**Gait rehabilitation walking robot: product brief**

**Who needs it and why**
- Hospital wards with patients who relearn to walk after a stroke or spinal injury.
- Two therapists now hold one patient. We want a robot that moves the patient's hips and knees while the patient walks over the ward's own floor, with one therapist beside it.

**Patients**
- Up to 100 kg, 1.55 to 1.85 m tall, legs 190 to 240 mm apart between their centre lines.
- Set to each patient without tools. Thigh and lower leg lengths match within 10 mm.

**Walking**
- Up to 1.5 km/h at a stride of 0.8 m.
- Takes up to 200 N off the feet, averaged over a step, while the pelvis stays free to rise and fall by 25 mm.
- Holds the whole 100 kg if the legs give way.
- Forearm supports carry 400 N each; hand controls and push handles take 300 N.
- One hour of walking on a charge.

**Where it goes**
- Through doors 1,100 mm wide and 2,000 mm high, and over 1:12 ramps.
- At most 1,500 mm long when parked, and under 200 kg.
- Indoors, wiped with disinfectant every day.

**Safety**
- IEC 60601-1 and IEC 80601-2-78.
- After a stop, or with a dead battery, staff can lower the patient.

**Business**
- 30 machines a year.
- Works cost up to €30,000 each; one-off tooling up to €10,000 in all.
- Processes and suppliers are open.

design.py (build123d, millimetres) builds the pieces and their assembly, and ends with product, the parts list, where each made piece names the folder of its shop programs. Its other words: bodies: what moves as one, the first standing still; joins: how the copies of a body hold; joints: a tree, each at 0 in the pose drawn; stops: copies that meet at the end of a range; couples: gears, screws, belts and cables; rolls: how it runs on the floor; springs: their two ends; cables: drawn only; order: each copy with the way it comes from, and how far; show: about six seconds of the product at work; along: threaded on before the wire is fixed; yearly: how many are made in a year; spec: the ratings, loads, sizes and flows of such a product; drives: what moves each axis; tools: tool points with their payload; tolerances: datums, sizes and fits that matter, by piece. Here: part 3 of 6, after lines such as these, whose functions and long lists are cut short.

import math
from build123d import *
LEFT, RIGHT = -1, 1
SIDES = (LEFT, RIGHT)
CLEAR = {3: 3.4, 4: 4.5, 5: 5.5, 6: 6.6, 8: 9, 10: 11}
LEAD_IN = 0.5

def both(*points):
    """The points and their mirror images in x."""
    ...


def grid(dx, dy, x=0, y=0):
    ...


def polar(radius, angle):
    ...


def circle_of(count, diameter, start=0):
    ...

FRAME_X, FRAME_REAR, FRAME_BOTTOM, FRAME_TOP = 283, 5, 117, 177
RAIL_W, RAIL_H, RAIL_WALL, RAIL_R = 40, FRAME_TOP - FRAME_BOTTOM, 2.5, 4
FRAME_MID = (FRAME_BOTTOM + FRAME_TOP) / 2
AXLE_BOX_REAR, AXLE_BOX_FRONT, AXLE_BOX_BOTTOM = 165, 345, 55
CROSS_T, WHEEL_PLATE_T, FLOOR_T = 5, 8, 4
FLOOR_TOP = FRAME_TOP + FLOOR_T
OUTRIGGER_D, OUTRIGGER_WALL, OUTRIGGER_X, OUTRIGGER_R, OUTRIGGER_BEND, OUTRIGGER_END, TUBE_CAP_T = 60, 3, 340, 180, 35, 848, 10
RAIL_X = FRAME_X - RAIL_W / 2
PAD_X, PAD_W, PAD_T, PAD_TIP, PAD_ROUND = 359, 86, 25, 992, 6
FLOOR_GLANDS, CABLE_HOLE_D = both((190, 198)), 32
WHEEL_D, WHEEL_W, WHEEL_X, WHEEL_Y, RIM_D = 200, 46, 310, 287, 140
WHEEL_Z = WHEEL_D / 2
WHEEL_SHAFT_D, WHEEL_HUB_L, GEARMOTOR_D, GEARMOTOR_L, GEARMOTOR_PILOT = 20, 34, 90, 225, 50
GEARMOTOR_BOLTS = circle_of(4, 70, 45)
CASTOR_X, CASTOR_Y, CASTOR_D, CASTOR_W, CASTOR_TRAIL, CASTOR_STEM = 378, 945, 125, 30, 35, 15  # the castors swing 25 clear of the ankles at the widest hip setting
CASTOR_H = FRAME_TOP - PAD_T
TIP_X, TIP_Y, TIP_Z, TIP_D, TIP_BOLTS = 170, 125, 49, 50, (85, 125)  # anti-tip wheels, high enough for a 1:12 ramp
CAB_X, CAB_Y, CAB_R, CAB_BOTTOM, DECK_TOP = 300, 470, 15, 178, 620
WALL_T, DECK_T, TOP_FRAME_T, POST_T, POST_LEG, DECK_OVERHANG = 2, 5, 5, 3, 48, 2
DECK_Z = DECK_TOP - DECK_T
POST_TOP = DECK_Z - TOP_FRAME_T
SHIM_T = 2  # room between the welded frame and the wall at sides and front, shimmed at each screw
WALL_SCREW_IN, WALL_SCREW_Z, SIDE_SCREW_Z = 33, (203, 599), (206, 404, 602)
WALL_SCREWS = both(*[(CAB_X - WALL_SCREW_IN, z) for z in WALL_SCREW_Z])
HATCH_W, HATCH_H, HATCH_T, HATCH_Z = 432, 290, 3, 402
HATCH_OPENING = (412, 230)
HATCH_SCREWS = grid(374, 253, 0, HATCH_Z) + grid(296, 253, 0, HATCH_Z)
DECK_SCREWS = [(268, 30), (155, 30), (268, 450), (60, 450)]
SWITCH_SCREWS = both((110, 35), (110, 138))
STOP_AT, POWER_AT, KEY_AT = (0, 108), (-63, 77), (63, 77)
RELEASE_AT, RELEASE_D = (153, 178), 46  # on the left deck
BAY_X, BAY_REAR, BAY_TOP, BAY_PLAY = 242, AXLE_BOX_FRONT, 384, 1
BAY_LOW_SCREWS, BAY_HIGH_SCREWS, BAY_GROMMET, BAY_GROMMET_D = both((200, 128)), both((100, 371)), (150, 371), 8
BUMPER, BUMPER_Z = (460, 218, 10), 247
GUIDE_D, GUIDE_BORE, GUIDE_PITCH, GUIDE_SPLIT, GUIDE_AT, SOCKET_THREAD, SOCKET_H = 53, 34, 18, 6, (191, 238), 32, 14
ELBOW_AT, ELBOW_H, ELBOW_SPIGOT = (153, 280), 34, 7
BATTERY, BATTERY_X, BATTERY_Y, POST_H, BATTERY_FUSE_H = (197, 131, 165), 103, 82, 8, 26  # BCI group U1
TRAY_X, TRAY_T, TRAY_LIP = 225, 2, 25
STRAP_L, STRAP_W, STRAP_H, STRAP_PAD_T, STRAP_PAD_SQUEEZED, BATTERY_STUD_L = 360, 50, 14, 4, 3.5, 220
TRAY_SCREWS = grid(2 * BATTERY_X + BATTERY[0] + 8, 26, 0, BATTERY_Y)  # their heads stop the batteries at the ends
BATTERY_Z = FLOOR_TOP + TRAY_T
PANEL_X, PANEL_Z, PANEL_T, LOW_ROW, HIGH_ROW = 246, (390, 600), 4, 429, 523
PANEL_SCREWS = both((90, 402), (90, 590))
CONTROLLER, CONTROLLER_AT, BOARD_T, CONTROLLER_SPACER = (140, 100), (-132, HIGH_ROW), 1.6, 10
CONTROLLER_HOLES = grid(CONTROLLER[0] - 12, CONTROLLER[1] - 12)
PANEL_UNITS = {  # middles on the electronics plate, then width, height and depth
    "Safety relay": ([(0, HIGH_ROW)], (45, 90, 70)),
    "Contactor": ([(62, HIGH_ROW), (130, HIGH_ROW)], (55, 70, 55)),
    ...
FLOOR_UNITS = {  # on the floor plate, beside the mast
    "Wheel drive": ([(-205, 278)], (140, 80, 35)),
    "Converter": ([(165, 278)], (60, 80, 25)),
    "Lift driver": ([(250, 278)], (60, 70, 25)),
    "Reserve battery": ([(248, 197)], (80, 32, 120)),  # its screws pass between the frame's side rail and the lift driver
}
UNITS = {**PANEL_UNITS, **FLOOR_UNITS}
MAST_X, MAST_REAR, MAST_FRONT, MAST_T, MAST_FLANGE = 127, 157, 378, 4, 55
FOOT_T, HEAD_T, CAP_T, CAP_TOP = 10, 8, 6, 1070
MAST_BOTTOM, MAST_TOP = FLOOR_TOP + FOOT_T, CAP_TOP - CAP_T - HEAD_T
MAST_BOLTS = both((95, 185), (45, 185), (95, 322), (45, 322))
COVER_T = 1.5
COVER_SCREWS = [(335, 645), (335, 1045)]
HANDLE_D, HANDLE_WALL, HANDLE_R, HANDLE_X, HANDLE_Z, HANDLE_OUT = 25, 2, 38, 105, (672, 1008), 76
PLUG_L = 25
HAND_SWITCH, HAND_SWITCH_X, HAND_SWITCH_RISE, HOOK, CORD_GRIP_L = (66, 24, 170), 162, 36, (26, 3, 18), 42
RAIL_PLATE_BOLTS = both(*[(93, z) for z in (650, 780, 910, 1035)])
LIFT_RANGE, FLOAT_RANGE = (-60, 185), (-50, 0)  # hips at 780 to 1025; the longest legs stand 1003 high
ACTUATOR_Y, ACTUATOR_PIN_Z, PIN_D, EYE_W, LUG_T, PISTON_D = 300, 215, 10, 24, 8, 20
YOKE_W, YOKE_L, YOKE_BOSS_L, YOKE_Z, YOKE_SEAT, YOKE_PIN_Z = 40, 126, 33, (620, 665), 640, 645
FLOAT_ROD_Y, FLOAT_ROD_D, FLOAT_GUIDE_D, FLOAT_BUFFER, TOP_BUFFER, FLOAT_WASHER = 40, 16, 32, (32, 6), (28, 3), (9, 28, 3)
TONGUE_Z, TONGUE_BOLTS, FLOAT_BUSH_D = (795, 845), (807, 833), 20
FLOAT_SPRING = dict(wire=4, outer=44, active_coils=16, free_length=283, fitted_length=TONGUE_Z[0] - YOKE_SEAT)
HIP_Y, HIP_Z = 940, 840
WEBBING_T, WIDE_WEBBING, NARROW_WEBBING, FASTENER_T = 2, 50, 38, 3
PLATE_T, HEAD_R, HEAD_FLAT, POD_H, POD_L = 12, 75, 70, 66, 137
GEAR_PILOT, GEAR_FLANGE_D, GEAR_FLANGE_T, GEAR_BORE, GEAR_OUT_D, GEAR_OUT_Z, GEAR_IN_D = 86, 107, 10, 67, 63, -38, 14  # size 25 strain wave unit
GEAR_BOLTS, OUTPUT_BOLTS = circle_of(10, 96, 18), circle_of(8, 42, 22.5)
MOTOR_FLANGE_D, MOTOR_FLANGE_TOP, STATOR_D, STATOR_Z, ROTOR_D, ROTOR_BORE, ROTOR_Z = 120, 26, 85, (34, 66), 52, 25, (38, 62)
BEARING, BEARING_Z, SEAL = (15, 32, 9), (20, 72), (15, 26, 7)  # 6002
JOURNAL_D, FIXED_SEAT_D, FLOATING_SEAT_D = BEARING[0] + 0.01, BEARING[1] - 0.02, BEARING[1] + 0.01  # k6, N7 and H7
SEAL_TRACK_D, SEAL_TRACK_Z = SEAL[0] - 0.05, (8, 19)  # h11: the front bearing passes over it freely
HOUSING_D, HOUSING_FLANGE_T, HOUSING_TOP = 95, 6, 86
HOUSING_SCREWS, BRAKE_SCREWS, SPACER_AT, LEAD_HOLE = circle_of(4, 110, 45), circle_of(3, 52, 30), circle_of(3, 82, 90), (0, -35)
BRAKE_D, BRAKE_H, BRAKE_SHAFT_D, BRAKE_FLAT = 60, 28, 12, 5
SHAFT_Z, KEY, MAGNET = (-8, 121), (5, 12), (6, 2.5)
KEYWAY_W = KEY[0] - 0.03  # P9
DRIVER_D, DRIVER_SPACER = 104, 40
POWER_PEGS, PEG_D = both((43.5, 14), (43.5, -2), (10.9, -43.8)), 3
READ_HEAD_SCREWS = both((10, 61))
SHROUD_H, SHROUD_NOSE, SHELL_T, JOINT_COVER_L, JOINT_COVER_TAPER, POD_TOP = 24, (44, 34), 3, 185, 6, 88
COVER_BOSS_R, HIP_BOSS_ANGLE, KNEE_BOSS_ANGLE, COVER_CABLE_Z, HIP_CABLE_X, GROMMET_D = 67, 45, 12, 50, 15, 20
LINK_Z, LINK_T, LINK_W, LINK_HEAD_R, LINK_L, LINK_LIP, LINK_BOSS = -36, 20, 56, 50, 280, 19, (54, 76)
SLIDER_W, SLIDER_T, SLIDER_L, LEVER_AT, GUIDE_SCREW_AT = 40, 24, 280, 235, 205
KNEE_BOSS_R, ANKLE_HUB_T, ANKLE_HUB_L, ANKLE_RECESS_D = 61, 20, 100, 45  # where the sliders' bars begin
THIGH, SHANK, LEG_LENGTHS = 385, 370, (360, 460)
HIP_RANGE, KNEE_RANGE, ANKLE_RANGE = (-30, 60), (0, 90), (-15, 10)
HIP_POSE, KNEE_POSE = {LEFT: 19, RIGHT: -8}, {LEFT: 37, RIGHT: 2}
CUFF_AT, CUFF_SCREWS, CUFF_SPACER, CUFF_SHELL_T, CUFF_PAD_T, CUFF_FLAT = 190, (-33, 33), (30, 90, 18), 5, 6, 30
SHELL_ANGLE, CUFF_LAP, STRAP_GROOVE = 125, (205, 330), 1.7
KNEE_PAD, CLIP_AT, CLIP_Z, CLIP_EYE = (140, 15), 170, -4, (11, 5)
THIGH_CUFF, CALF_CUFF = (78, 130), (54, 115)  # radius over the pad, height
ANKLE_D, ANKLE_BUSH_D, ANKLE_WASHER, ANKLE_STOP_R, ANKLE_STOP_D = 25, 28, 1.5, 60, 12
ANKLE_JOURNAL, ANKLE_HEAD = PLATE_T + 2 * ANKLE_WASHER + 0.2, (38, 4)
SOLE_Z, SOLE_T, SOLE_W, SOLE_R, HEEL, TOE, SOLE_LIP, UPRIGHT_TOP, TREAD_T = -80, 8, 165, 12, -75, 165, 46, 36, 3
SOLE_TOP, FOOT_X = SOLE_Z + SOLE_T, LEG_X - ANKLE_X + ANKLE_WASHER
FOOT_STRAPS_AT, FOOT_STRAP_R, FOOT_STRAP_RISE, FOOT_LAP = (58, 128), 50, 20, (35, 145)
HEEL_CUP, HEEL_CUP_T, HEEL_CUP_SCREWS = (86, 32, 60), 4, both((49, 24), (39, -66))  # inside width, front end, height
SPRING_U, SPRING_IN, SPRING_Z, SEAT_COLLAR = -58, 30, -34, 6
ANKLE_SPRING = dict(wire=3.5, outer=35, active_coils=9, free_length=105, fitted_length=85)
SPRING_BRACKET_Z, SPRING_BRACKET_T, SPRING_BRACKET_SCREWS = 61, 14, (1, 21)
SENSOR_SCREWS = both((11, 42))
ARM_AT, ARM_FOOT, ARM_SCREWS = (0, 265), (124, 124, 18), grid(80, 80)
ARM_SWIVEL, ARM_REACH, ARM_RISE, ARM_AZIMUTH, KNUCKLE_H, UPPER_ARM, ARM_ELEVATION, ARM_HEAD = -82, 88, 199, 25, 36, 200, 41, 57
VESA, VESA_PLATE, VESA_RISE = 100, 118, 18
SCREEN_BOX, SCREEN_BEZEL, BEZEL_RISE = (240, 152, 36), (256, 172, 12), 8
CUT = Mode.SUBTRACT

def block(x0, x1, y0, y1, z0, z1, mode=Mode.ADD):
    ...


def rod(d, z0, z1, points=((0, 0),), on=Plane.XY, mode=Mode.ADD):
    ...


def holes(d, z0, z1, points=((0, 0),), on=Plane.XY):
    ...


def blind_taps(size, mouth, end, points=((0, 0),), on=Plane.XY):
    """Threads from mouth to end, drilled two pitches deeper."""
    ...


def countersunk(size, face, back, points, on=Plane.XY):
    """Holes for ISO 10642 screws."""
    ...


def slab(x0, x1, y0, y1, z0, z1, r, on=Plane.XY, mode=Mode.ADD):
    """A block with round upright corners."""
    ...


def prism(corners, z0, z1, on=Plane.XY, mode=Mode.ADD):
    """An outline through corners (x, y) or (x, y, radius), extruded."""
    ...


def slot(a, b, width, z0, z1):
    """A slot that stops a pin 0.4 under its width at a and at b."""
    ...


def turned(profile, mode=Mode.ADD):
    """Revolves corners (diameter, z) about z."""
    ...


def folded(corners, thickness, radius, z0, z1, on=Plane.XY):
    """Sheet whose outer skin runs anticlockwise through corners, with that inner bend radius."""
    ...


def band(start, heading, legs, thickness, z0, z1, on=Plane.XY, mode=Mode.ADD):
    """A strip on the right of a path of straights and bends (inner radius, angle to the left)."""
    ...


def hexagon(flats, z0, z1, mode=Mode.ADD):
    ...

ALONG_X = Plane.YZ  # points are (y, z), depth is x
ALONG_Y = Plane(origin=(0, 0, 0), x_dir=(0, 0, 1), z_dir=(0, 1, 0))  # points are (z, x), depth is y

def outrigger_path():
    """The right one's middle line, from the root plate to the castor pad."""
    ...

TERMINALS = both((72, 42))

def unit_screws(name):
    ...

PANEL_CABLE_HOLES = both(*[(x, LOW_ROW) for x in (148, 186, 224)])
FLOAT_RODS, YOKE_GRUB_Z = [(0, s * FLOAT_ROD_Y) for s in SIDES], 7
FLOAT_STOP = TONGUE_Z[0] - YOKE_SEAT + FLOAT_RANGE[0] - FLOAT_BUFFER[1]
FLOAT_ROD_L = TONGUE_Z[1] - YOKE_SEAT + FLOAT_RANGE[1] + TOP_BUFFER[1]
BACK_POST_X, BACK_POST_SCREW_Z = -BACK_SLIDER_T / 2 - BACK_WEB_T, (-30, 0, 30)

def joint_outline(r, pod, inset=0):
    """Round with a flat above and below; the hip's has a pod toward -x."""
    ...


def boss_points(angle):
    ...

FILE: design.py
def make_wave_generator():
    with BuildPart() as cam:
        turned([(GEAR_IN_D, SHAFT_Z[0] - 0.5), (60.8, SHAFT_Z[0] - 0.5), (60.8, 4), (26, 4), (26, 8), (GEAR_IN_D, 8)])
        block(0, 9.3, -KEY[0] / 2 - 0.02, KEY[0] / 2 + 0.02, -10, 10, CUT)
    return cam.part


def make_motor_flange():
    with BuildPart() as flange:
        face, top, pilot, spigot = GEAR_FLANGE_T, BEARING_Z[0] + BEARING[2], GEAR_BORE - 0.03, STATOR_D - 0.03
        turned([(56, 5), (pilot - 1, 5), (pilot, 5.5), (pilot, 6.5), (64.6, 6.5), (64.6, 8.5), (pilot, 8.5), (pilot, face), (MOTOR_FLANGE_D - 1, face), (MOTOR_FLANGE_D, face + 0.5),
                (MOTOR_FLANGE_D, MOTOR_FLANGE_TOP), (spigot, MOTOR_FLANGE_TOP), (spigot, top - 0.5), (spigot - 1, top), (FIXED_SEAT_D + 1, top), (FIXED_SEAT_D, top - 0.5), (FIXED_SEAT_D, BEARING_Z[0]),
                (SEAL[1], BEARING_Z[0]), (SEAL[1], face + 0.5), (SEAL[1] + 1, face), (56, face)])
        holes(CLEAR[5], face, top, GEAR_BOLTS)
        holes(9.5, 20, top, GEAR_BOLTS)
        holes(4, face, top, HOUSING_SCREWS)
    return flange.part


def make_motor_housing():
    with BuildPart() as housing:
        face, rear, rim = MOTOR_FLANGE_TOP, BEARING_Z[1], MOTOR_FLANGE_TOP + HOUSING_FLANGE_T
        turned([(STATOR_D + 1, face), (MOTOR_FLANGE_D, face), (MOTOR_FLANGE_D, rim - 0.5), (MOTOR_FLANGE_D - 1, rim), (HOUSING_D, rim), (HOUSING_D, HOUSING_TOP - 1), (HOUSING_D - 2, HOUSING_TOP), (26, HOUSING_TOP),
                (26, rear + BEARING[2] + 1), (FLOATING_SEAT_D, rear + BEARING[2] + 1), (FLOATING_SEAT_D, rear + 0.5), (FLOATING_SEAT_D + 1, rear), (80, rear), (80, STATOR_Z[1]), (STATOR_D, STATOR_Z[1]), (STATOR_D, face + 0.5)])
        holes(CLEAR[4], face, rim, HOUSING_SCREWS)
        blind_taps(3, HOUSING_TOP, HOUSING_TOP - 8, BRAKE_SCREWS + SPACER_AT)
        holes(8, rear, HOUSING_TOP, [LEAD_HOLE])
    return housing.part


def shaft_profile():
    (low, high), seat, front, rear = SHAFT_Z, JOURNAL_D, BEARING_Z[0] + BEARING[2], BEARING_Z[1]
    gear, rotor, brake = GEAR_IN_D - 0.02, ROTOR_BORE - 0.04, BRAKE_SHAFT_D - 0.03
    track, (start, end) = SEAL_TRACK_D, SEAL_TRACK_Z
    return [(0, low), (gear - 1, low), (gear, low + 0.5), (gear, start), (track - 0.4, start), (track, start + 0.5), (track, end), (seat, end), (seat, front),
            (19, front), (19, ROTOR_Z[0] - 4), (30, ROTOR_Z[0] - 4), (30, ROTOR_Z[0]), (rotor, ROTOR_Z[0]),
            (rotor, ROTOR_Z[1] + 0.5), (rotor - 1, ROTOR_Z[1] + 1), (19, ROTOR_Z[1] + 1), (19, rear), (seat, rear), (seat, HOUSING_TOP + 1.5), (seat - 1, HOUSING_TOP + 2), (brake, HOUSING_TOP + 2), (brake, high - 0.5), (brake - 1, high), (0, high)]


def make_rotor_shaft():
    with BuildPart() as shaft:
        turned(shaft_profile())
        blind_taps(4, SHAFT_Z[0], SHAFT_Z[0] + 10)
        slab(-KEYWAY_W / 2, KEYWAY_W / 2, -KEY[1] / 2, KEY[1] / 2, 4, GEAR_IN_D, KEYWAY_W / 2 - 0.01, ALONG_X, CUT)  # DIN 6885 A, 5 x 5
        block(BRAKE_FLAT, BRAKE_SHAFT_D, -8, 8, HOUSING_TOP + 3, SHAFT_Z[1], CUT)
    return shaft.part


def make_key():
    with BuildPart() as key:
        slab(-KEY[0] / 2, KEY[0] / 2, -KEY[1] / 2, KEY[1] / 2, 4, 4 + KEY[0], KEY[0] / 2 - 0.01, ALONG_X)
    return key.part


def make_o_ring():
    with BuildPart() as ring:
        Torus(65.8 / 2, 0.75)
    return ring.part


def make_stator():
    with BuildPart() as stator:
        low, high = STATOR_Z
        turned([(ROTOR_D + 1, low + 4), (56, low + 4), (58, low), (80, low), (80, low + 4), (STATOR_D - 0.04, low + 4), (STATOR_D - 0.04, high), (76, high), (76, high + 3), (58, high + 3), (56, high - 4), (ROTOR_D + 1, high - 4)])
    return stator.part


def make_brake():
    with BuildPart() as brake:
        turned([(20, 0), (BRAKE_D, 0), (BRAKE_D, BRAKE_H), (16, BRAKE_H), (16, 12.2), (44.4, 12.2), (44.4, 3), (20, 3)])
        holes(CLEAR[3], 0, BRAKE_H, BRAKE_SCREWS)
    return brake.part


def make_brake_disc():
    with BuildPart() as disc:
        rod(44, 3.1, 12.1)
        holes(BRAKE_SHAFT_D, 0, 13)
        block(BRAKE_FLAT + 0.03, 8, -6, 6, 3.1, 12.1)
    return disc.part


def make_driver_board():
    with BuildPart() as board:
        rod(DRIVER_D, 0, BOARD_T)
        holes(3.2, 0, BOARD_T, SPACER_AT)
        holes(PEG_D, 0, BOARD_T, POWER_PEGS)
    return board.part


def make_read_head():
    """On the plate's inner face, over the encoder ring."""
    with BuildPart() as head:
        block(-15, 15, 56, 66, -8, 0)
        block(-6, 6, 44, 66, -19.3, 0)
        holes(CLEAR[3], -8, 0, READ_HEAD_SCREWS)
    return head.part


def joint_shroud(pod, boss_angle):
    with BuildPart() as shroud:
        extrude(joint_outline(HEAD_R, pod), SHROUD_H)
        extrude(joint_outline(HEAD_R, pod, SHELL_T), SHROUD_H, mode=CUT)
        rod(13, 0, SHROUD_H, boss_points(boss_angle))
        holes(5, 0, SHROUD_H, boss_points(boss_angle))
    return shroud.part


def make_hip_shroud():
    return joint_shroud(True, HIP_BOSS_ANGLE)


def make_knee_shroud():
    """Its nose reaches over the root of the thigh's slider."""
    with BuildPart() as shroud:
        add(joint_shroud(False, KNEE_BOSS_ANGLE))
        root, (wide, long), low = HEAD_FLAT - 1, SHROUD_NOSE, SLIDER_T - PLATE_T + 0.5
        prism([(root, low), (HEAD_FLAT + long, low), (HEAD_FLAT + long, low + 4, 3), (root, SHROUD_H)], -wide / 2, wide / 2, ALONG_X)
        block(-LINK_W / 2 - 0.4, LINK_W / 2 + 0.4, KNEE_BOSS_R - 5, HEAD_R, 0, low, CUT)
    return shroud.part


def cover_body(inset):
    """The tapered drum with its flats and a rounded rim, less inset all over."""
    with BuildPart(mode=Mode.PRIVATE) as drum:
        top, r, flat = JOINT_COVER_L - inset, HEAD_R - inset, HEAD_FLAT - inset
        turned([(0, SHROUD_H), (2 * r, SHROUD_H), (2 * (r - JOINT_COVER_TAPER), top), (0, top)])
        prism([(-flat, SHROUD_H), (flat, SHROUD_H), (flat - JOINT_COVER_TAPER - 3, top), (JOINT_COVER_TAPER + 3 - flat, top)], -r, r, ALONG_X, Mode.INTERSECT)
        if not inset:
            fillet(drum.edges().group_by(Axis.Z)[-1], 3)
    return drum.part


def pod_body(inset):
    with BuildPart(mode=Mode.PRIVATE) as pod:
        for z, lean in ((SHROUD_H, 0), (POD_TOP - inset, 5)):
            with BuildSketch(Plane.XY.offset(z)):
                with Locations(((inset + lean - POD_L) / 2, 0)):
                    RectangleRounded(POD_L - inset - lean, POD_H - 2 * (inset + lean), 10 - inset)
        loft()
        if not inset:
            fillet(pod.edges().group_by(Axis.Z)[-1], 5)
    return pod.part


def cover_fittings(boss_angle):
    rod(12, SHROUD_H, SHROUD_H + 14, boss_points(boss_angle))
    holes(5, SHROUD_H, SHROUD_H + 11, boss_points(boss_angle))


def grommet_seat(x, v):
    """In the wall of a cover's upper (v = 1) or lower flat."""
    lean = (JOINT_COVER_TAPER + 3) / (JOINT_COVER_L - SHROUD_H)
    return Plane((x, v * (HEAD_FLAT - SHELL_T / 2 - lean * (COVER_CABLE_Z - SHROUD_H)), COVER_CABLE_Z), (1, 0, 0), (0, v, lean))


def make_grommet(d, wall):
    with BuildPart() as grommet:
        half = wall / 2
        turned([(d - 3, -half - 1.5), (d + 4, -half - 1.5), (d + 4, -half), (d, -half), (d, half), (d + 4, half), (d + 4, half + 1.5), (d - 3, half + 1.5), (d - 4, 0)])
    return grommet.part


def hip_cover(side):
    with BuildPart() as cover:
        add([cover_body(0), pod_body(0)])
        add([cover_body(SHELL_T), pod_body(SHELL_T)], mode=CUT)
        cover_fittings(HIP_BOSS_ANGLE)
        for s in SIDES:
            holes(GROMMET_D, -SHELL_T, SHELL_T, on=grommet_seat(s * HIP_CABLE_X, -1))
        if side == LEFT:
            mirror(about=Plane.YZ, mode=Mode.REPLACE)
    return cover.part


def make_hip_cover_left():
    return hip_cover(LEFT)


def make_hip_cover_right():
    return hip_cover(RIGHT)


def make_knee_cover():
    with BuildPart() as cover:
        add(cover_body(0))
        add(cover_body(SHELL_T), mode=CUT)
        cover_fittings(KNEE_BOSS_ANGLE)
        holes(GROMMET_D, -SHELL_T, SHELL_T, on=grommet_seat(0, 1))
        with Locations(*[Rot(0, 0, 90 + s * a) * Pos(HEAD_R - 3, 0, 68) for s in SIDES for a in (84, 93, 102, 111, 120, 129)]):  # vents
            Box(12, 2, 46, mode=CUT)
    return cover.part


# Cuffs and feet

def make_knee_pad():
    """Keeps the patient's knee off the guard."""
    with BuildPart() as pad:
        rod(KNEE_PAD[0], 0, KNEE_PAD[1])
    return pad.part


def make_cuff_spacer():
    with BuildPart() as spacer:
        block(-CUFF_SPACER[0] / 2, CUFF_SPACER[0] / 2, -CUFF_SPACER[1] / 2, CUFF_SPACER[1] / 2, 0, CUFF_SPACER[2])
        block(-CUFF_SPACER[0], CUFF_SPACER[0], -WIDE_WEBBING / 2 - 1, WIDE_WEBBING / 2 + 1, CUFF_SPACER[2] - STRAP_GROOVE, CUFF_SPACER[2], CUT)  # squeezes the strap against the shell
        holes(CLEAR[5], 0, CUFF_SPACER[2], [(0, y) for y in CUFF_SCREWS])
    return spacer.part


def cuff_shell(radius, high):
    """x runs outward and y rearward; it cups the back of the leg."""
    with BuildPart() as shell:
        outer, half = radius + CUFF_SHELL_T, CUFF_FLAT / 2
        with BuildSketch(Plane.XY.offset(10 - high / 2)):
            with Locations((0, half)):
                Circle(outer)
                Circle(radius, mode=CUT)
                Polygon((0, 0), (2 * outer, 0), (2 * outer, 2 * outer), polar(3 * outer, SHELL_ANGLE), align=None, mode=Mode.INTERSECT)
            with Locations((radius + CUFF_SHELL_T / 2, 0)):
                Rectangle(CUFF_SHELL_T, CUFF_FLAT)
        extrude(amount=high - 20)
        countersunk(5, radius, outer, [(0, z) for z in CUFF_SCREWS], ALONG_X)
    return shell.part


def cuff_strap(radius):
    """Polyester webbing round shell and pad; its ends lap at the front, on hook and loop."""
    with BuildPart() as strap:
        outer, flat, (u, v) = radius + CUFF_SHELL_T, 2 * WEBBING_T, polar(1, SHELL_ANGLE)
        tight = (radius + outer * u - flat * v) / (1 + u)  # from the shell's end down on to the pad
        legs = [(outer, 360 - CUFF_LAP[0]), CUFF_FLAT, (outer, SHELL_ANGLE), flat, (tight, 180 - SHELL_ANGLE), CUFF_FLAT + (outer - tight) * v + flat * u, (radius, CUFF_LAP[1] - 180)]
        band(Vector(polar(outer, CUFF_LAP[0])) - (0, CUFF_FLAT / 2), CUFF_LAP[0] + 90, legs, WEBBING_T, -WIDE_WEBBING / 2, WIDE_WEBBING / 2)
    return strap.part


def cuff_pad(radius, high):
    """Faced foam, open at the front."""
    with BuildPart() as pad:
        inner, gap = radius - CUFF_PAD_T, 8
        legs = [(inner, 90 - gap), CUFF_FLAT, (inner, 180), CUFF_FLAT, (inner, 90 - gap)]
        band(Vector(polar(inner, gap - 90)) - (0, CUFF_FLAT / 2), gap, legs, CUFF_PAD_T, -high / 2, high / 2)
    return pad.part


def make_thigh_shell():
    return cuff_shell(*THIGH_CUFF)


def make_calf_shell():
    return cuff_shell(*CALF_CUFF)


def make_thigh_strap():
    return cuff_strap(THIGH_CUFF[0])


def make_calf_strap():
    return cuff_strap(CALF_CUFF[0])


def make_thigh_pad():
    return cuff_pad(*THIGH_CUFF)


def make_calf_pad():
    return cuff_pad(*CALF_CUFF)


FOOT_STRAP_X = FOOT_STRAP_R + (WEBBING_T + FASTENER_T) / 2


def footboard(side):
    """From the ankle's axis at its outer face; the right one's sole lies toward -x."""
    with BuildPart() as board:
        lip, top, front = SOLE_Z + SOLE_LIP, UPRIGHT_TOP, ANKLE_STOP_R + 20
        folded([(top, 0), (SOLE_Z, 0), (SOLE_Z, -SOLE_W)], SOLE_T, SOLE_R, HEEL, TOE, ALONG_Y)
        fillet(board.edges().filter_by(Axis.Z).group_by(Axis.X)[0], 16)
        prism([(HEEL - 1, lip), (-40, lip, 10), (-30, top, 20), (front - 3, top, 24), (front + 10, lip, 16), (TOE + 1, lip), (TOE + 1, top + 5), (HEEL - 1, top + 5)], -SOLE_T, 0, ALONG_X, CUT)
        holes(10.2, -SOLE_T, 0, on=ALONG_X)
        play = math.degrees(0.2 / ANKLE_STOP_R)
        with BuildSketch(ALONG_X.offset(-SOLE_T)):
            with BuildLine(mode=Mode.PRIVATE) as track:
                CenterArc((0, 0), ANKLE_STOP_R, play - ANKLE_RANGE[1], ANKLE_RANGE[1] - ANKLE_RANGE[0] - 2 * play)
            SlotArc(track.wire(), ANKLE_STOP_D + 0.4)
        extrude(amount=SOLE_T, dir=(1, 0, 0), mode=CUT)
        for x, y in both(*[(FOOT_STRAP_X + WEBBING_T, y) for y in FOOT_STRAPS_AT]):
            slot((FOOT_X + x, y - NARROW_WEBBING / 2), (FOOT_X + x, y + NARROW_WEBBING / 2), 4 * WEBBING_T, SOLE_Z, SOLE_TOP)
        countersunk(4, SOLE_Z, SOLE_TOP, [(FOOT_X + x, y) for x, y in HEEL_CUP_SCREWS])
        countersunk(6, SOLE_Z, SOLE_TOP, [(ANKLE_WASHER - SPRING_IN, SPRING_U)])
        if side == LEFT:
            mirror(about=Plane.YZ, mode=Mode.REPLACE)
    return board.part


def make_footboard_left():
    return footboard(LEFT)


def make_footboard_right():
    return footboard(RIGHT)


def make_tread():
    """Thicker than the straps, which lie in its windows."""
    with BuildPart() as tread:
        half, window = SOLE_W + FOOT_X - 2, FOOT_STRAP_X + 4
        slab(-half, half, HEEL + 2, TOE - 2, 0, TREAD_T, 14)
        for y in FOOT_STRAPS_AT:
            slab(-window, window, y - NARROW_WEBBING / 2 - 2, y + NARROW_WEBBING / 2 + 2, 0, TREAD_T, 2, mode=CUT)
    return tread.part


def make_foot_strap():
    """Polyester webbing through the sole and over the shoe, where its ends lap on hook and loop; from the middle of the arch."""
    with BuildPart() as strap:
        side, corner = FOOT_STRAP_RISE + SOLE_T - WEBBING_T, (WEBBING_T, 90)
        legs = [(FOOT_STRAP_R, 180 - FOOT_LAP[0]), side, corner, 2 * (FOOT_STRAP_X - WEBBING_T), corner, side, (2 * FOOT_STRAP_X - FOOT_STRAP_R, FOOT_LAP[1])]
        band(polar(FOOT_STRAP_R, FOOT_LAP[0]), FOOT_LAP[0] + 90, legs, WEBBING_T, -NARROW_WEBBING / 2, NARROW_WEBBING / 2)
    return strap.part


def make_heel_cup():
    """Holds the heel under the leg, and off the spring."""
    with BuildPart() as cup:
        wide, front, high = HEEL_CUP
        half = wide / 2 + HEEL_CUP_T
        folded([(-half, front), (-half, HEEL), (half, HEEL), (half, front)], HEEL_CUP_T, 30, 0, high)
        prism([(-20, high), (front, high / 2), (front, high)], -half, half, ALONG_X, CUT)
        rod(11, 0, 14, HEEL_CUP_SCREWS)
        holes(5, 0, 11, HEEL_CUP_SCREWS)
    return cup.part


def make_spring_bracket():
    """x runs inward from the slider's face, y forward."""
    with BuildPart() as bracket:
        front = SPRING_BRACKET_SCREWS[1] + 8
        prism([(0, front), (0, SPRING_U - 12, 6), (SPRING_IN + 11, SPRING_U - 12, 10), (SPRING_IN + 11, SPRING_U + 14, 10), (18, -20, 20), (18, front, 4)], 0, SPRING_BRACKET_T)
        holes(8, 0, SPRING_BRACKET_T, [(SPRING_IN, SPRING_U)])
        holes(6, 0, 18, [(y, SPRING_BRACKET_T / 2) for y in SPRING_BRACKET_SCREWS], ALONG_X)
    return bracket.part


SEAT_SPIGOT = ANKLE_SPRING["outer"] - 2 * ANKLE_SPRING["wire"] - 4
SEAT_STUD, HEEL_POST = 50, SPRING_Z - SOLE_TOP


def make_spring_seat():
    """Screws up or down in its bracket to set the toe lift."""
    with BuildPart() as seat:
        d = ANKLE_SPRING["outer"]
        turned([(0, -6), (SEAT_SPIGOT - 4, -6), (SEAT_SPIGOT, -4), (SEAT_SPIGOT, 0), (d, 0), (d, SEAT_COLLAR - 1), (d - 2, SEAT_COLLAR), (6.2, SEAT_COLLAR), (6.2, SEAT_COLLAR + 3), (8, SEAT_COLLAR + 3), (8, SEAT_STUD - 1), (6, SEAT_STUD), (0, SEAT_STUD)])
        holes(1.6, 0, SEAT_COLLAR, circle_of(36, d))  # a coarse knurl, so that fingers turn it
    return seat.part


def make_heel_post():
    with BuildPart() as post:
        d = ANKLE_SPRING["outer"]
        turned([(0, -HEEL_POST), (15, -HEEL_POST), (16, 0.5 - HEEL_POST), (16, -SEAT_COLLAR), (d - 2, -SEAT_COLLAR), (d, 1 - SEAT_COLLAR), (d, 0), (SEAT_SPIGOT, 0), (SEAT_SPIGOT, 4), (SEAT_SPIGOT - 4, 6), (0, 6)])
        blind_taps(6, -HEEL_POST, 14 - HEEL_POST)
    return post.part


def make_ankle_pin():
    """From its seat on the footboard; stainless, so that it leaves the magnet's field alone."""
    with BuildPart() as pin:
        d, head, top = ANKLE_D - 0.03, ANKLE_HEAD[0], ANKLE_JOURNAL + ANKLE_HEAD[1]
        turned([(0, 0), (d - 1, 0), (d, LEAD_IN), (d, ANKLE_JOURNAL), (head, ANKLE_JOURNAL), (head, top - 1), (head - 2, top), (0, top)])
        blind_taps(10, 0, 13)
        holes(3, top - 2.5, top, both((13, 0)))  # for a pin spanner
    return pin.part


def make_ankle_sensor():
    """Reaches over the magnet on the ankle pin's head."""
    with BuildPart() as sensor:
        over = ANKLE_JOURNAL + ANKLE_HEAD[1] + MAGNET[1] + 1 - ANKLE_WASHER - ANKLE_HUB_T
        block(-16, 16, 36, 48, 0, 4)
        block(-7, 7, 34, 48, 0, 8)
        block(-7, 7, -7, 48, over, over + 4)
        holes(CLEAR[3], 0, 4, SENSOR_SCREWS)
    return sensor.part


# Screen arm and panel computer, bought

def make_arm_foot():
    with BuildPart() as foot:
        half, rim, pad = ARM_FOOT[0] / 2, 12, ARM_FOOT[0] / 2 - 14
        slab(-half, half, -half, half, 0, rim, 8)
        chamfer(foot.edges().group_by(Axis.Z)[-1], 2)
        slab(-pad, pad, -pad, pad, rim, ARM_FOOT[2], 14)
        fillet(foot.edges().group_by(Axis.Z)[-1], 4)
        block(-30, 30, -half, 3 - half, 0, rim, CUT)
        holes(24.1, 3, ARM_FOOT[2])
        holes(6, 0, 9, ARM_SCREWS)
    return foot.part


def make_lower_arm():
    with BuildPart() as arm:
        for x, z, long, wide in ((0, 0, 54, 54), (4, 25, 56, 53), (22, 70, 60, 52), (55, 125, 62, 51), (81, 170, 54, 50), (ARM_REACH, ARM_RISE, 50, 50)):
            with BuildSketch(Plane.XY.offset(z)):
                with Locations((x, 0)):
                    RectangleRounded(long, wide, 21)
        loft()
        rod(24, -14.5, 0)
        holes(24.1, ARM_RISE - 16, ARM_RISE, [(ARM_REACH, 0)])
    return arm.part


def make_arm_knuckle():
    with BuildPart() as knuckle:
        turned([(0, -15.5), (24, -15.5), (24, 0), (48, 0), (47, 10), (42, 22), (32, 36), (20, 52), (14, 63), (0, 63)])
        hexagon(6, 58, 63, CUT)  # sets the gas spring
        for s in SIDES:
            block(-30, 30, s * 10, s * 30, 16, 70, CUT)
        rod(10, -20, 20, [(KNUCKLE_H, 0)], ALONG_Y)
    return knuckle.part


def make_upper_arm():
    """Along x from its lower pivot."""
    with BuildPart() as arm:
        prism([(-11, -13, 10), (45, -29, 40), (UPPER_ARM - 90, -28, 80), (UPPER_ARM + 13, -12, 10), (UPPER_ARM + 13, 14, 10), (UPPER_ARM - 50, 19, 80), (-11, 15, 10)], -21, 21, Plane.XZ)
        fillet([e for e in arm.edges() if abs(e.center().Y) > 20.9], 4)
        for s in SIDES:  # the seam under the cover, and the pivot's caps
            band((14, 9), 0, [(250, -24), 20], 1.2, s * 20, s * 22, Plane.XZ, CUT)
            rod(22, s * 17, s * 23, on=ALONG_Y)
        block(-20, 34, -10.2, 10.2, -40, 40, CUT)
        block(UPPER_ARM - 24, UPPER_ARM + 20, -10.2, 10.2, -40, 40, CUT)
        holes(10.1, -20.2, 20.2, [(0, 0), (0, UPPER_ARM)], ALONG_Y)
    return arm.part


def make_arm_head():
    """From the upper arm's end, along x to the VESA 75 and 100 plate."""
    with BuildPart() as head:
        half = VESA_PLATE / 2
        rod(26, -10, 10, on=ALONG_Y)
        rod(10, -20, 20, on=ALONG_Y)
        block(0, 26, -10, 10, -8, 12)
        slab(-22, 22, VESA_RISE - 26, VESA_RISE + 26, 24, ARM_HEAD - 6, 6, ALONG_X)
        block(24, ARM_HEAD - 9, -22, 22, VESA_RISE - 16, VESA_RISE - 15, CUT)  # the seam under its hood
        holes(4, -22, 22, [(VESA_RISE + 4, 40)], ALONG_Y)
        rod(84, ARM_HEAD - 7, ARM_HEAD - 3, [(0, VESA_RISE)], ALONG_X)
        slab(-half, half, VESA_RISE - half, VESA_RISE + half, ARM_HEAD - 3, ARM_HEAD, 8, ALONG_X)
        holes(CLEAR[4], ARM_HEAD - 3, ARM_HEAD, grid(VESA, VESA, 0, VESA_RISE) + grid(75, 75, 0, VESA_RISE), ALONG_X)
    return head.part


ANTENNA_AT = (-92, 18)


def make_panel_computer():
    """Its back lies on z = 0, and y is up."""
    with BuildPart() as computer:
        (w, h, deep), (bezel_w, bezel_h, bezel_t) = SCREEN_BOX, SCREEN_BEZEL
        slab(-w / 2, w / 2, -h / 2, h / 2, 0, deep, 3)
        low, high = BEZEL_RISE - bezel_h / 2, BEZEL_RISE + bezel_h / 2
        slab(-bezel_w / 2, bezel_w / 2, low, high, deep, deep + bezel_t, 12)
        slab(18 - bezel_w / 2, bezel_w / 2 - 18, low + 18, high - 18, deep + bezel_t - 1, deep + bezel_t, 2, mode=CUT)
        with Locations(*[(x, y, 0) for x, y in both(*[(82, 11 * k) for k in range(-4, 7)])]):  # vents
            Box(22, 4, 4, mode=CUT)
        with Locations(*[(-w / 2, y, 14) for y in (-20, 0, 20)]):  # sockets
            Box(8, 14, 12, mode=CUT)
        block(-w / 2 - 34, -w / 2, -66, -42, 8, 22)
        rod(10, -w / 2 - 20, -w / 2, [(50, 14)], ALONG_X)
        rod(12, -2, 0, [(-92, -62)])  # its power button
        holes(4, 0, 8, grid(VESA, VESA))
        holes(6, h / 2 - 8, h / 2, [ANTENNA_AT[::-1]], ALONG_Y)
    return computer.part


def make_antenna():
    with BuildPart() as antenna:
        turned([(0, -6), (6, -6), (6, 0), (11, 0), (11, 22), (13, 26), (13, 120), (7, 165), (5.5, 205), (0, 207)])
    return antenna.part


# Where each copy stands, on which body, and in what order it goes in

X, Y, Z = Vector(1, 0, 0), Vector(0, 1, 0), Vector(0, 0, 1)
HAND = {LEFT: "left", RIGHT: "right"}
places, bodies, joins, order, joints, stops, couples, drives, springs, cables = {}, {"base": []}, [], [], [], [], [], [], [], []
benches = [order]


def xyz(vector):
    return [round(v, 4) for v in Vector(vector)]


def point(frame, x=0, y=0, z=0):
    return (frame * Pos(x, y, z)).position


def way(frame, x=0, y=0, z=1):
    return point(frame, x, y, z) - frame.position


def place(name, body, *frames):
    """Adds copies of a piece to a body, and gives their names."""
    copies = places.setdefault(name, [])
    names = [f"{name}-{len(copies) + k + 1}" for k in range(len(frames))]
    copies += frames
    bodies.setdefault(body, []).extend(names)
    return names


def step(names, source=None, travel=60, **words):
    benches[-1].append({"put": names, **({"from": xyz(source), "travel": travel} if source is not None else {}), **words})
    return names


def fit(name, body, frame, source=None, travel=60, **words):
    return step(place(name, body, frame), source, travel, **words)[0]


def screw_in(name, body, frame, points, z=0, under=False, travel=50, then=()):
    """Screws, nuts or washers at points of a frame's plane z, from above it or from under it; then: the rest of their way out."""
    frames = [frame * Pos(x, y, z) * Rot(180 * under, 0, 0) for x, y in points]
    names = place(name, body, *frames)
    return step(names, path=[xyz(v) for v in (way(frames[0]) * travel, *then)]) if then else step(names, way(frames[0]), travel)


def open_group():
    benches.append([])


def close_group(name, source=None, travel=60, **words):
    steps = benches.pop()
    order.append({"group": name, "steps": steps}) if len(benches) == 1 else benches[-1].append({"group": name, "steps": steps})
    step(["@" + name], source, travel, **words)


def join(kind, one, *others):
    joins.extend([one, other, kind] for other in others)


def joint(name, kind, on, moves, at, axis, span=None, **words):
    joints.append({"name": name, "type": kind, "on": on, "moves": moves, "at": xyz(at), "axis": xyz(axis), **({"range": list(span)} if span else {}), **words})


def rearward(y):
    """For plates drawn in x and z; their own z points to the rear."""
    return Plane((0, y, 0), X, -Y).location


def forward(y):
    return Plane((0, y, 0), -X, Y).location


def outward(side, x):
    """z points away from the middle, y up."""
    return Plane((side * x, 0, 0), Y * side, X * side).location


def lengthwise(side, x, z_way):
    """x points forward; z points outward (1) or inward (-1)."""
    return Plane((side * x, 0, 0), Y, X * side * z_way).location


def sideways(side, x, thickness):
    """For plates drawn in y and z that are turned over for the other side; x is their outer face."""
    return Plane((min(side * x, side * (x - thickness)), 0, 0), Y, X).location


def sided(side, points):
    """Points given forward and up, as an outward frame sees them."""
    return [(side * u, v) for u, v in points]


HERE = Location()
PANEL = forward(MAST_FRONT)
PANEL_FACE = PANEL * Pos(0, 0, PANEL_T)
HIP_FRAME = Pos(0, HIP_Y, HIP_Z)
BACK = Plane((BACK_POST_X, 0, HIP_Z), Y, X).location
HAND_SWITCH_FRAME = Pos(HAND_SWITCH_X, MAST_REAR - COVER_T - HANDLE_OUT, HANDLE_Z[1])
THIGH_FRAME = {s: HIP_FRAME * Rot(HIP_POSE[s], 0, 0) for s in SIDES}
KNEE_FRAME = {s: THIGH_FRAME[s] * Pos(0, 0, -THIGH) for s in SIDES}
SHANK_FRAME = {s: KNEE_FRAME[s] * Rot(-KNEE_POSE[s], 0, 0) for s in SIDES}
ANKLE_FRAME = {s: SHANK_FRAME[s] * Pos(0, 0, -SHANK) for s in SIDES}
FOOT_FRAME = {s: ANKLE_FRAME[s] * Rot(ANKLE_RANGE[1], 0, 0) for s in SIDES}
LOWER_ARM = Pos(*ARM_AT, CAP_TOP + ARM_FOOT[2]) * Rot(0, 0, ARM_SWIVEL)
KNUCKLE = Pos(point(LOWER_ARM, ARM_REACH, 0, ARM_RISE)) * Rot(0, 0, ARM_AZIMUTH)
UPPER = KNUCKLE * Pos(0, 0, KNUCKLE_H) * Rot(0, -ARM_ELEVATION, 0)
ARM_END = UPPER * Pos(UPPER_ARM, 0, 0) * Rot(0, ARM_ELEVATION, 0)
SCREEN = ARM_END * Plane((ARM_HEAD, 0, VESA_RISE), Y, X).location


def stand_post(s, rear):
    """A corner post, with its nuts pressed in on the bench."""
    inside = WALL_T + POST_T
    open_group()
    post = fit(f"Corner post {HAND[s if rear else -s]}", "base", Pos(s * (CAB_X - WALL_T - SHIM_T), WALL_T if rear else CAB_Y - WALL_T - SHIM_T) * Rot(0, 0, 0 if rear else 180))
    face, x = (forward(inside), -s) if rear else (rearward(CAB_Y - inside - SHIM_T), s)
    join("press", post, *screw_in("Wall nut", "base", face, [p for p in WALL_SCREWS if p[0] * x > 0], travel=10))
    if rear:
        join("press", post, *screw_in("Clinch nut", "base", outward(s, CAB_X - inside - SHIM_T), sided(s, [(WALL_SCREW_IN, z) for z in SIDE_SCREW_Z]), under=True, travel=10))
    close_group(post.lower(), Z, 30)
    return post


def weld_base():
    """MIG welded in a jig, then powder coated."""
    floor = fit("Floor plate", "base", Pos(0, 0, FRAME_TOP))
    corner_y, (root, bend, _) = FRAME_REAR + RAIL_W / 2, outrigger_path()
    rear = fit("Rear rail", "base", Pos(-RAIL_X, corner_y, FRAME_MID), -Z, 80)
    cross = [fit("Cross plate", "base", rearward(y), -Z, 140) for y in (AXLE_BOX_REAR + CROSS_T, AXLE_BOX_FRONT)]
    join("weld", floor, rear, *cross)
    for s in SIDES:
        level = Pos(0, 0, FRAME_MID) * Rot(0, 90 - 90 * s, 0)
        rail = fit("Side rail", "base", Plane((s * RAIL_X, corner_y, FRAME_MID), Y, Z * s).location, X * s, 60)
        front = fit("Front rail", "base", Plane((s * RAIL_X, AXLE_BOX_FRONT, FRAME_MID), Y, Z * -s).location, -Z, 80)
        plate = fit("Wheel plate", "base", sideways(s, FRAME_X + WHEEL_PLATE_T, WHEEL_PLATE_T), X * s, 60)
        seat = level * Plane(root, (bend - root).rotate(Axis.Z, 90), root - bend).location
        end = fit("Root plate", "base", seat, way(seat, z=-1), 60)
        tube = fit("Outrigger", "base", level, way(seat, z=-1), 60)
        cap = fit("Tube cap", "base", Pos(s * OUTRIGGER_X, 0, FRAME_MID) * forward(OUTRIGGER_END), Y, 30)
        pad = fit(f"Castor pad {HAND[s]}", "base", Pos(s * PAD_X, CASTOR_Y, CASTOR_H), Y, 30)
        join("weld", rail, rear, cross[0], floor)
        join("weld", front, cross[1], floor, end)
        join("weld", plate, *cross, floor, front)
        join("weld", tube, end, cap)
        join("weld", cap, pad)
    posts = [stand_post(s, rear) for rear in (True, False) for s in SIDES]
    join("weld", floor, *posts)
    join("weld", fit("Top frame", "base", Pos(0, 0, POST_TOP), Z, 30), *posts)

def fit_wheels(s):
    hand, frame = HAND[s], Pos(0, WHEEL_Y, WHEEL_Z) * outward(s, FRAME_X)
    wheel, hub = f"{hand} wheel", frame * Pos(0, 0, WHEEL_X - FRAME_X)
    motor = step(place("Wheel gearmotor", "base", frame) + place("Gearmotor shaft", wheel, frame), path=[xyz(X * -s * 65), xyz(Z * -140)])
    screw_in("Gearmotor screw", "base", frame, GEARMOTOR_BOLTS, WHEEL_PLATE_T)
    step(place("Wheel hub", wheel, hub) + place("Tyre", wheel, hub), X * s, 60)
    screw_in("Hub washer", wheel, hub, [(0, 0)], WHEEL_HUB_L)
    screw_in("Hub screw, thread lock", wheel, hub, [(0, 0)], WHEEL_HUB_L + 3)
    joint(wheel, "hinge", "base", wheel, hub.position, -X)
    drives.append({"joint": wheel, "by": motor, "rated": 25, "peak": 60, "speed": 366, "brake": True})

    top = Pos(s * CASTOR_X, CASTOR_Y, CASTOR_H)
    axle = Pos(s * CASTOR_X, CASTOR_Y - CASTOR_TRAIL, CASTOR_D / 2) * Rot(0, 90, 0)
    swivel, castor = f"{hand} castor swivel", f"{hand} castor"
    step(place("Castor stem", "base", top) + place("Castor fork", swivel, top) + place("Castor wheel", castor, axle) + place("Castor tyre", castor, axle * Pos(0, 0, -CASTOR_W / 2)), -Z, 30)
    joint(swivel, "hinge", "base", swivel, top.position, Z)
    joint(castor, "hinge", swivel, castor, axle.position, -X)

    tip, axle = f"{hand} anti-tip", Pos(s * TIP_X, TIP_Y, TIP_Z) * Rot(0, 90, 0)
    step(place("Anti-tip fork", "base", Pos(s * TIP_X, 0, 0)) + place("Anti-tip wheel", tip, axle * Pos(0, 0, -16.8)), path=[[0, -10, 0], [0, 0, -140]])
    screw_in("Anti-tip screw", "base", rearward(AXLE_BOX_REAR - 4), [(s * TIP_X, z) for z in TIP_BOLTS], travel=85, then=[Z * -140])
    screw_in("Anti-tip nut", "base", forward(AXLE_BOX_REAR + CROSS_T), [(-s * TIP_X, z) for z in TIP_BOLTS], travel=25, then=[Z * -140])
    joint(tip, "hinge", "base", tip, axle.position, -X)


def pin_through(name, body, z, *then):
    frame = Pos(YOKE_W / 2, ACTUATOR_Y, z) * Rot(0, 90, 0)
    fit(name, body, frame, path=[xyz(v) for v in (X * 62, *then)])
    fit("Pin clip", body, frame * Pos(0, 0, -YOKE_W - 1.35) * Rot(0, 0, -90), Y, 20)


def build_mast():
    open_group()  # MIG welded, then zinc plated
    foot = fit("Mast foot", "base", Pos(0, 0, FLOOR_TOP))
    join("weld", foot, *[fit("Actuator lug", "base", Pos(0, ACTUATOR_Y, 0) * sideways(s, EYE_W / 2 + LUG_T, LUG_T), Z, 30) for s in SIDES])
    channels = [fit(f"Mast side {HAND[s]}", "base", HERE, X * s, 80) for s in SIDES]
    join("weld", foot, *channels)
    join("weld", fit("Mast brace", "base", forward(BAY_REAR - MAST_T), Y, 60), foot, *channels)
    for s, channel in zip(SIDES, channels):
        join("weld", channel, *screw_in("Rail plate nut", "base", rearward(MAST_FRONT - MAST_T), [p for p in RAIL_PLATE_BOLTS if p[0] * s > 0], travel=20, then=[X * -s * RAIL_PLATE_BOLTS[1][0], Y * 80]))
    join("weld", fit("Mast head", "base", Pos(0, 0, MAST_TOP), Z, 30), *channels)
    close_group("mast", Z, 460)
    for x, y in MAST_BOLTS:
        screw_in("Mast bolt", "base", HERE, [(x, y)], MAST_BOTTOM, travel=90, then=[X * -x, Y * -240])
    screw_in("Mast nut", "base", HERE, MAST_BOLTS, FRAME_TOP, under=True, travel=20)

    actuator = place("Lift actuator", "base", Pos(0, ACTUATOR_Y, ACTUATOR_PIN_Z)) + place("Actuator rod", "yoke", Pos(0, ACTUATOR_Y, YOKE_PIN_Z))
    step(actuator, Z, 880)
    pin_through("Load pin", "base", ACTUATOR_PIN_Z, Z * 60, X * 130)
    yoke = Pos(0, ACTUATOR_Y, YOKE_Z[0])
    fit("Yoke", "yoke", yoke, path=[[0, 0, 50], [0, -260, 0]])
    pin_through("Clevis pin", "yoke", YOKE_PIN_Z)
    screw_in("Yoke set screw", "yoke", yoke * outward(RIGHT, PISTON_D / 2 + 10), [(0, YOKE_GRUB_Z)], travel=20, then=[Y * -200])
    seats = [Pos(x, ACTUATOR_Y + y, YOKE_SEAT) for x, y in FLOAT_RODS]
    step(place("Float rod", "yoke", *seats), Z, 400)
    buffers = step(place("Float buffer", "yoke", *[seat * Pos(0, 0, FLOAT_STOP) for seat in seats]), Z, 400)
    coils = step(place("Float spring", "yoke", *seats), Z, 400)
    open_group()
    tongue = fit("Tongue", "carriage", Pos(0, ACTUATOR_Y, TONGUE_Z[0]))
    bushes = screw_in("Float bush", "carriage", Pos(0, ACTUATOR_Y, 0), FLOAT_RODS, TONGUE_Z[0], travel=60)
    join("press", tongue, *bushes)
    close_group("tongue", path=[[0, 0, 80], [0, 220, 0]])
    ends = Pos(0, ACTUATOR_Y, YOKE_SEAT + FLOAT_ROD_L)
    tops = screw_in("Top buffer", "yoke", ends, FLOAT_RODS, -TOP_BUFFER[1])
    screw_in("Float washer", "yoke", ends, FLOAT_RODS)
    screw_in("Float screw, thread lock", "yoke", ends, FLOAT_RODS, FLOAT_WASHER[2])
    joint("lift", "slide", "base", "yoke", (0, ACTUATOR_Y, 550), Z, LIFT_RANGE)
    joint("float", "slide", "yoke", "carriage", (0, ACTUATOR_Y + FLOAT_ROD_Y, sum(TONGUE_Z) / 2), Z, FLOAT_RANGE, after={"lift": -FLOAT_RANGE[0]})
    drives.append({"joint": "lift", "by": actuator, "rated": 3000, "peak": 4000, "speed": 15, "brake": True})
    stops.extend({"joint": "float", "at": at, "between": [tongue, stop]} for at, stop in zip(FLOAT_RANGE, (buffers[0], tops[0])))
    springs.extend({"copy": coil, "from": ["yoke", xyz(seat.position)], "to": ["carriage", xyz(point(seat, z=FLOAT_SPRING["fitted_length"]))]} for coil, seat in zip(coils, seats))


def unit_frame(name, copy=0):
    return (PANEL_FACE if name in PANEL_UNITS else Pos(0, 0, FLOOR_TOP)) * Pos(*UNITS[name][0][copy])


def fit_electrics():
    fit("Battery tray", "base", Pos(0, BATTERY_Y, FLOOR_TOP), path=[[0, 0, 30], [0, -200, 0]])
    screw_in("Tray screw, thread lock", "base", HERE, TRAY_SCREWS, BATTERY_Z, travel=40, then=[Y * -140])
    screw_in("Battery stud", "base", HERE, [(0, BATTERY_Y)], FRAME_TOP - 12 + BATTERY_STUD_L, travel=50, then=[Y * -140])
    screw_in("Stud nut", "base", HERE, [(0, BATTERY_Y)], FRAME_TOP, under=True, travel=80)
    screw_in("Floor gland", "base", HERE, FLOOR_GLANDS, FLOOR_TOP, travel=60, then=[Y * -240])
    for name, (((x, _),), _) in FLOOR_UNITS.items():
        aside = X * math.copysign(240, x)
        fit(name, "base", unit_frame(name), path=[[0, 0, 40], xyz(aside)])
        screw_in("Unit screw, thread lock", "base", unit_frame(name), unit_screws(name), 3, then=[aside])
    fit("Electronics plate", "base", PANEL, Y, 120)
    screw_in("Plate grommet", "base", PANEL, PANEL_CABLE_HOLES, PANEL_T / 2, travel=20)
    screw_in("Panel screw, thread lock", "base", PANEL_FACE, PANEL_SCREWS)
    board = PANEL_FACE * Pos(*CONTROLLER_AT)
    screw_in("Controller spacer", "base", board, CONTROLLER_HOLES)
    fit("Controller board", "base", board * Pos(0, 0, CONTROLLER_SPACER), Y, 100)
    screw_in("Board screw", "base", board, CONTROLLER_HOLES, CONTROLLER_SPACER + BOARD_T)
    for name, (middles, _) in PANEL_UNITS.items():
        for copy in range(len(middles)):
            fit(name, "base", unit_frame(name, copy), Y, 100)
            screw_in("Unit screw, thread lock", "base", unit_frame(name, copy), unit_screws(name), 3)


def fit_batteries():
    """They go in and out through the hatch, with no tool but the terminals' spanner."""
    top, out = BATTERY_Z + BATTERY[2], Y * -200
    for s in SIDES:
        fit("Battery", "base", Pos(s * BATTERY_X, BATTERY_Y, BATTERY_Z), path=[[0, 0, HATCH_Z - HATCH_OPENING[1] / 2 + 5 - BATTERY_Z], xyz(out)])
    strap = Pos(0, BATTERY_Y, top + STRAP_PAD_SQUEEZED)
    open_group()
    join("glue", fit("Battery strap", "base", strap), fit("Battery pad", "base", strap * Pos(0, 0, -STRAP_PAD_T), -Z, 20))
    close_group("battery strap", path=[[0, 0, 50], xyz(out)])
    screw_in("Battery knob", "base", strap, [(0, 0)], TRAY_T, travel=45, then=[out])
    screw_in("Battery fuse", "base", HERE, [(-BATTERY_X - TERMINALS[1][0], BATTERY_Y + TERMINALS[1][1])], top + POST_H, travel=20, then=[out])


def close_cabinet():
    open_group()
    join("press", fit("Cabinet wall", "base", HERE), *screw_in("Clinch nut", "base", forward(WALL_T), HATCH_SCREWS, travel=10))
    close_group("wall", Z, 920)
    screw_in("Wall screw", "base", rearward(0), WALL_SCREWS)
    for s in SIDES:
        step(place("Wall shim", "base", *[Pos(0, WALL_SCREW_IN, z) * lengthwise(s, CAB_X - WALL_T, -1) for z in SIDE_SCREW_Z]), path=[[0, 35, -8], xyz(X * -s * 53), [0, 0, 450]])
        step(place("Wall shim", "base", *[Plane((s * (CAB_X - WALL_SCREW_IN), CAB_Y - WALL_T, z), X * -s, -Y).location for z in WALL_SCREW_Z]), path=[xyz(X * -s * 35), [0, 60, 0]])
        screw_in("Side screw", "base", outward(s, CAB_X), sided(s, [(WALL_SCREW_IN, z) for z in SIDE_SCREW_Z]))
    open_group()
    face = forward(BAY_REAR + WALL_T)
    liner = fit("Bay liner", "base", HERE)
    screw_in("Bay grommet", "base", face, sided(LEFT, [BAY_GROMMET]), -WALL_T / 2, travel=15)
    join("glue", liner, fit("Heel bumper", "base", face * Pos(0, BUMPER_Z), Y, 140))
    close_group("heel bay", path=[[0, 160, 0], [0, 0, 520]])
    screw_in("Bay screw", "base", face, BAY_LOW_SCREWS + BAY_HIGH_SCREWS, travel=140)
    fit("Column cover", "base", HERE, -Y, 240)
    for s in SIDES:
        screw_in("Column screw", "base", outward(s, MAST_X + COVER_T), sided(s, COVER_SCREWS))
    for s in SIDES:
        top = Pos(0, 0, DECK_TOP)
        open_group()
        panel = fit(f"Deck {HAND[s]}", "base", Pos(0, 0, DECK_Z))
        join("snap", panel, *screw_in("Guide bush", "base", top, [(s * GUIDE_AT[0], GUIDE_AT[1])]))
        fit("Conduit elbow", "base", top * Pos(s * ELBOW_AT[0], ELBOW_AT[1]) * Rot(0, 0, 90 + 90 * s), Z, 30)
        screw_in("Socket nut", "base", top, [(s * ELBOW_AT[0], ELBOW_AT[1])], -DECK_T, under=True)
        if s == LEFT:
            screw_in("Release button", "base", top, sided(s, [RELEASE_AT]))
            screw_in("Switch nut", "base", top, sided(s, [RELEASE_AT]), -DECK_T, under=True)
        close_group(f"{HAND[s]} deck", path=[xyz(X * s * (ELBOW_SPIGOT + 1)), [0, 0, 18 if s == RIGHT else 29], xyz(X * s * 330)])
        screw_in("Deck screw", "base", top, [(s * x, y) for x, y in DECK_SCREWS])

    open_group()
    top = Pos(0, 0, DECK_TOP)
    fit("Switch plate", "base", Pos(0, 0, DECK_Z))
    fit("Stop guard", "base", top * Pos(*STOP_AT), Z, 20)
    button = top * Pos(*STOP_AT, 3)
    halves = step(place("Stop button", "base", button) + place("Stop mushroom", "stop button", button), Z, 80)
    fit("Stop contacts", "base", Pos(*STOP_AT, DECK_Z), -Z, 30)
    fit("Power button", "base", top * Pos(*POWER_AT), Z, 40)
    fit("Key switch", "base", top * Pos(*KEY_AT), Z, 40)
    screw_in("Switch nut", "base", top, [POWER_AT, KEY_AT], -DECK_T, under=True)
    close_group("switch plate", path=[[0, 0, 70], [0, -180, 0]])
    screw_in("Switch plate screw", "base", top, SWITCH_SCREWS)
    joint("stop button", "slide", "base", "stop button", button.position, -Z, (0, 4), holds_by=halves)

    for s in SIDES:
        frame = Pos(s * HANDLE_X, MAST_REAR - COVER_T, sum(HANDLE_Z) / 2) * Rot(0, 90 - 90 * s, 0)
        open_group()
        handle = fit("Handle", "base", frame)
        join("solder", handle, *screw_in("Handle plug", "base", forward(MAST_REAR - COVER_T - PLUG_L), [(-s * HANDLE_X, z) for z in HANDLE_Z]))
        close_group(f"{HAND[s]} handle", -Y, 60)
        screw_in("Handle screw, thread lock", "base", forward(MAST_REAR + MAST_T), [(-s * HANDLE_X, z) for z in HANDLE_Z], travel=30, then=[X * -s * 58, Y * 300])
    join("clamp", handle, fit("Hand switch", "base", HAND_SWITCH_FRAME, Z, 200))
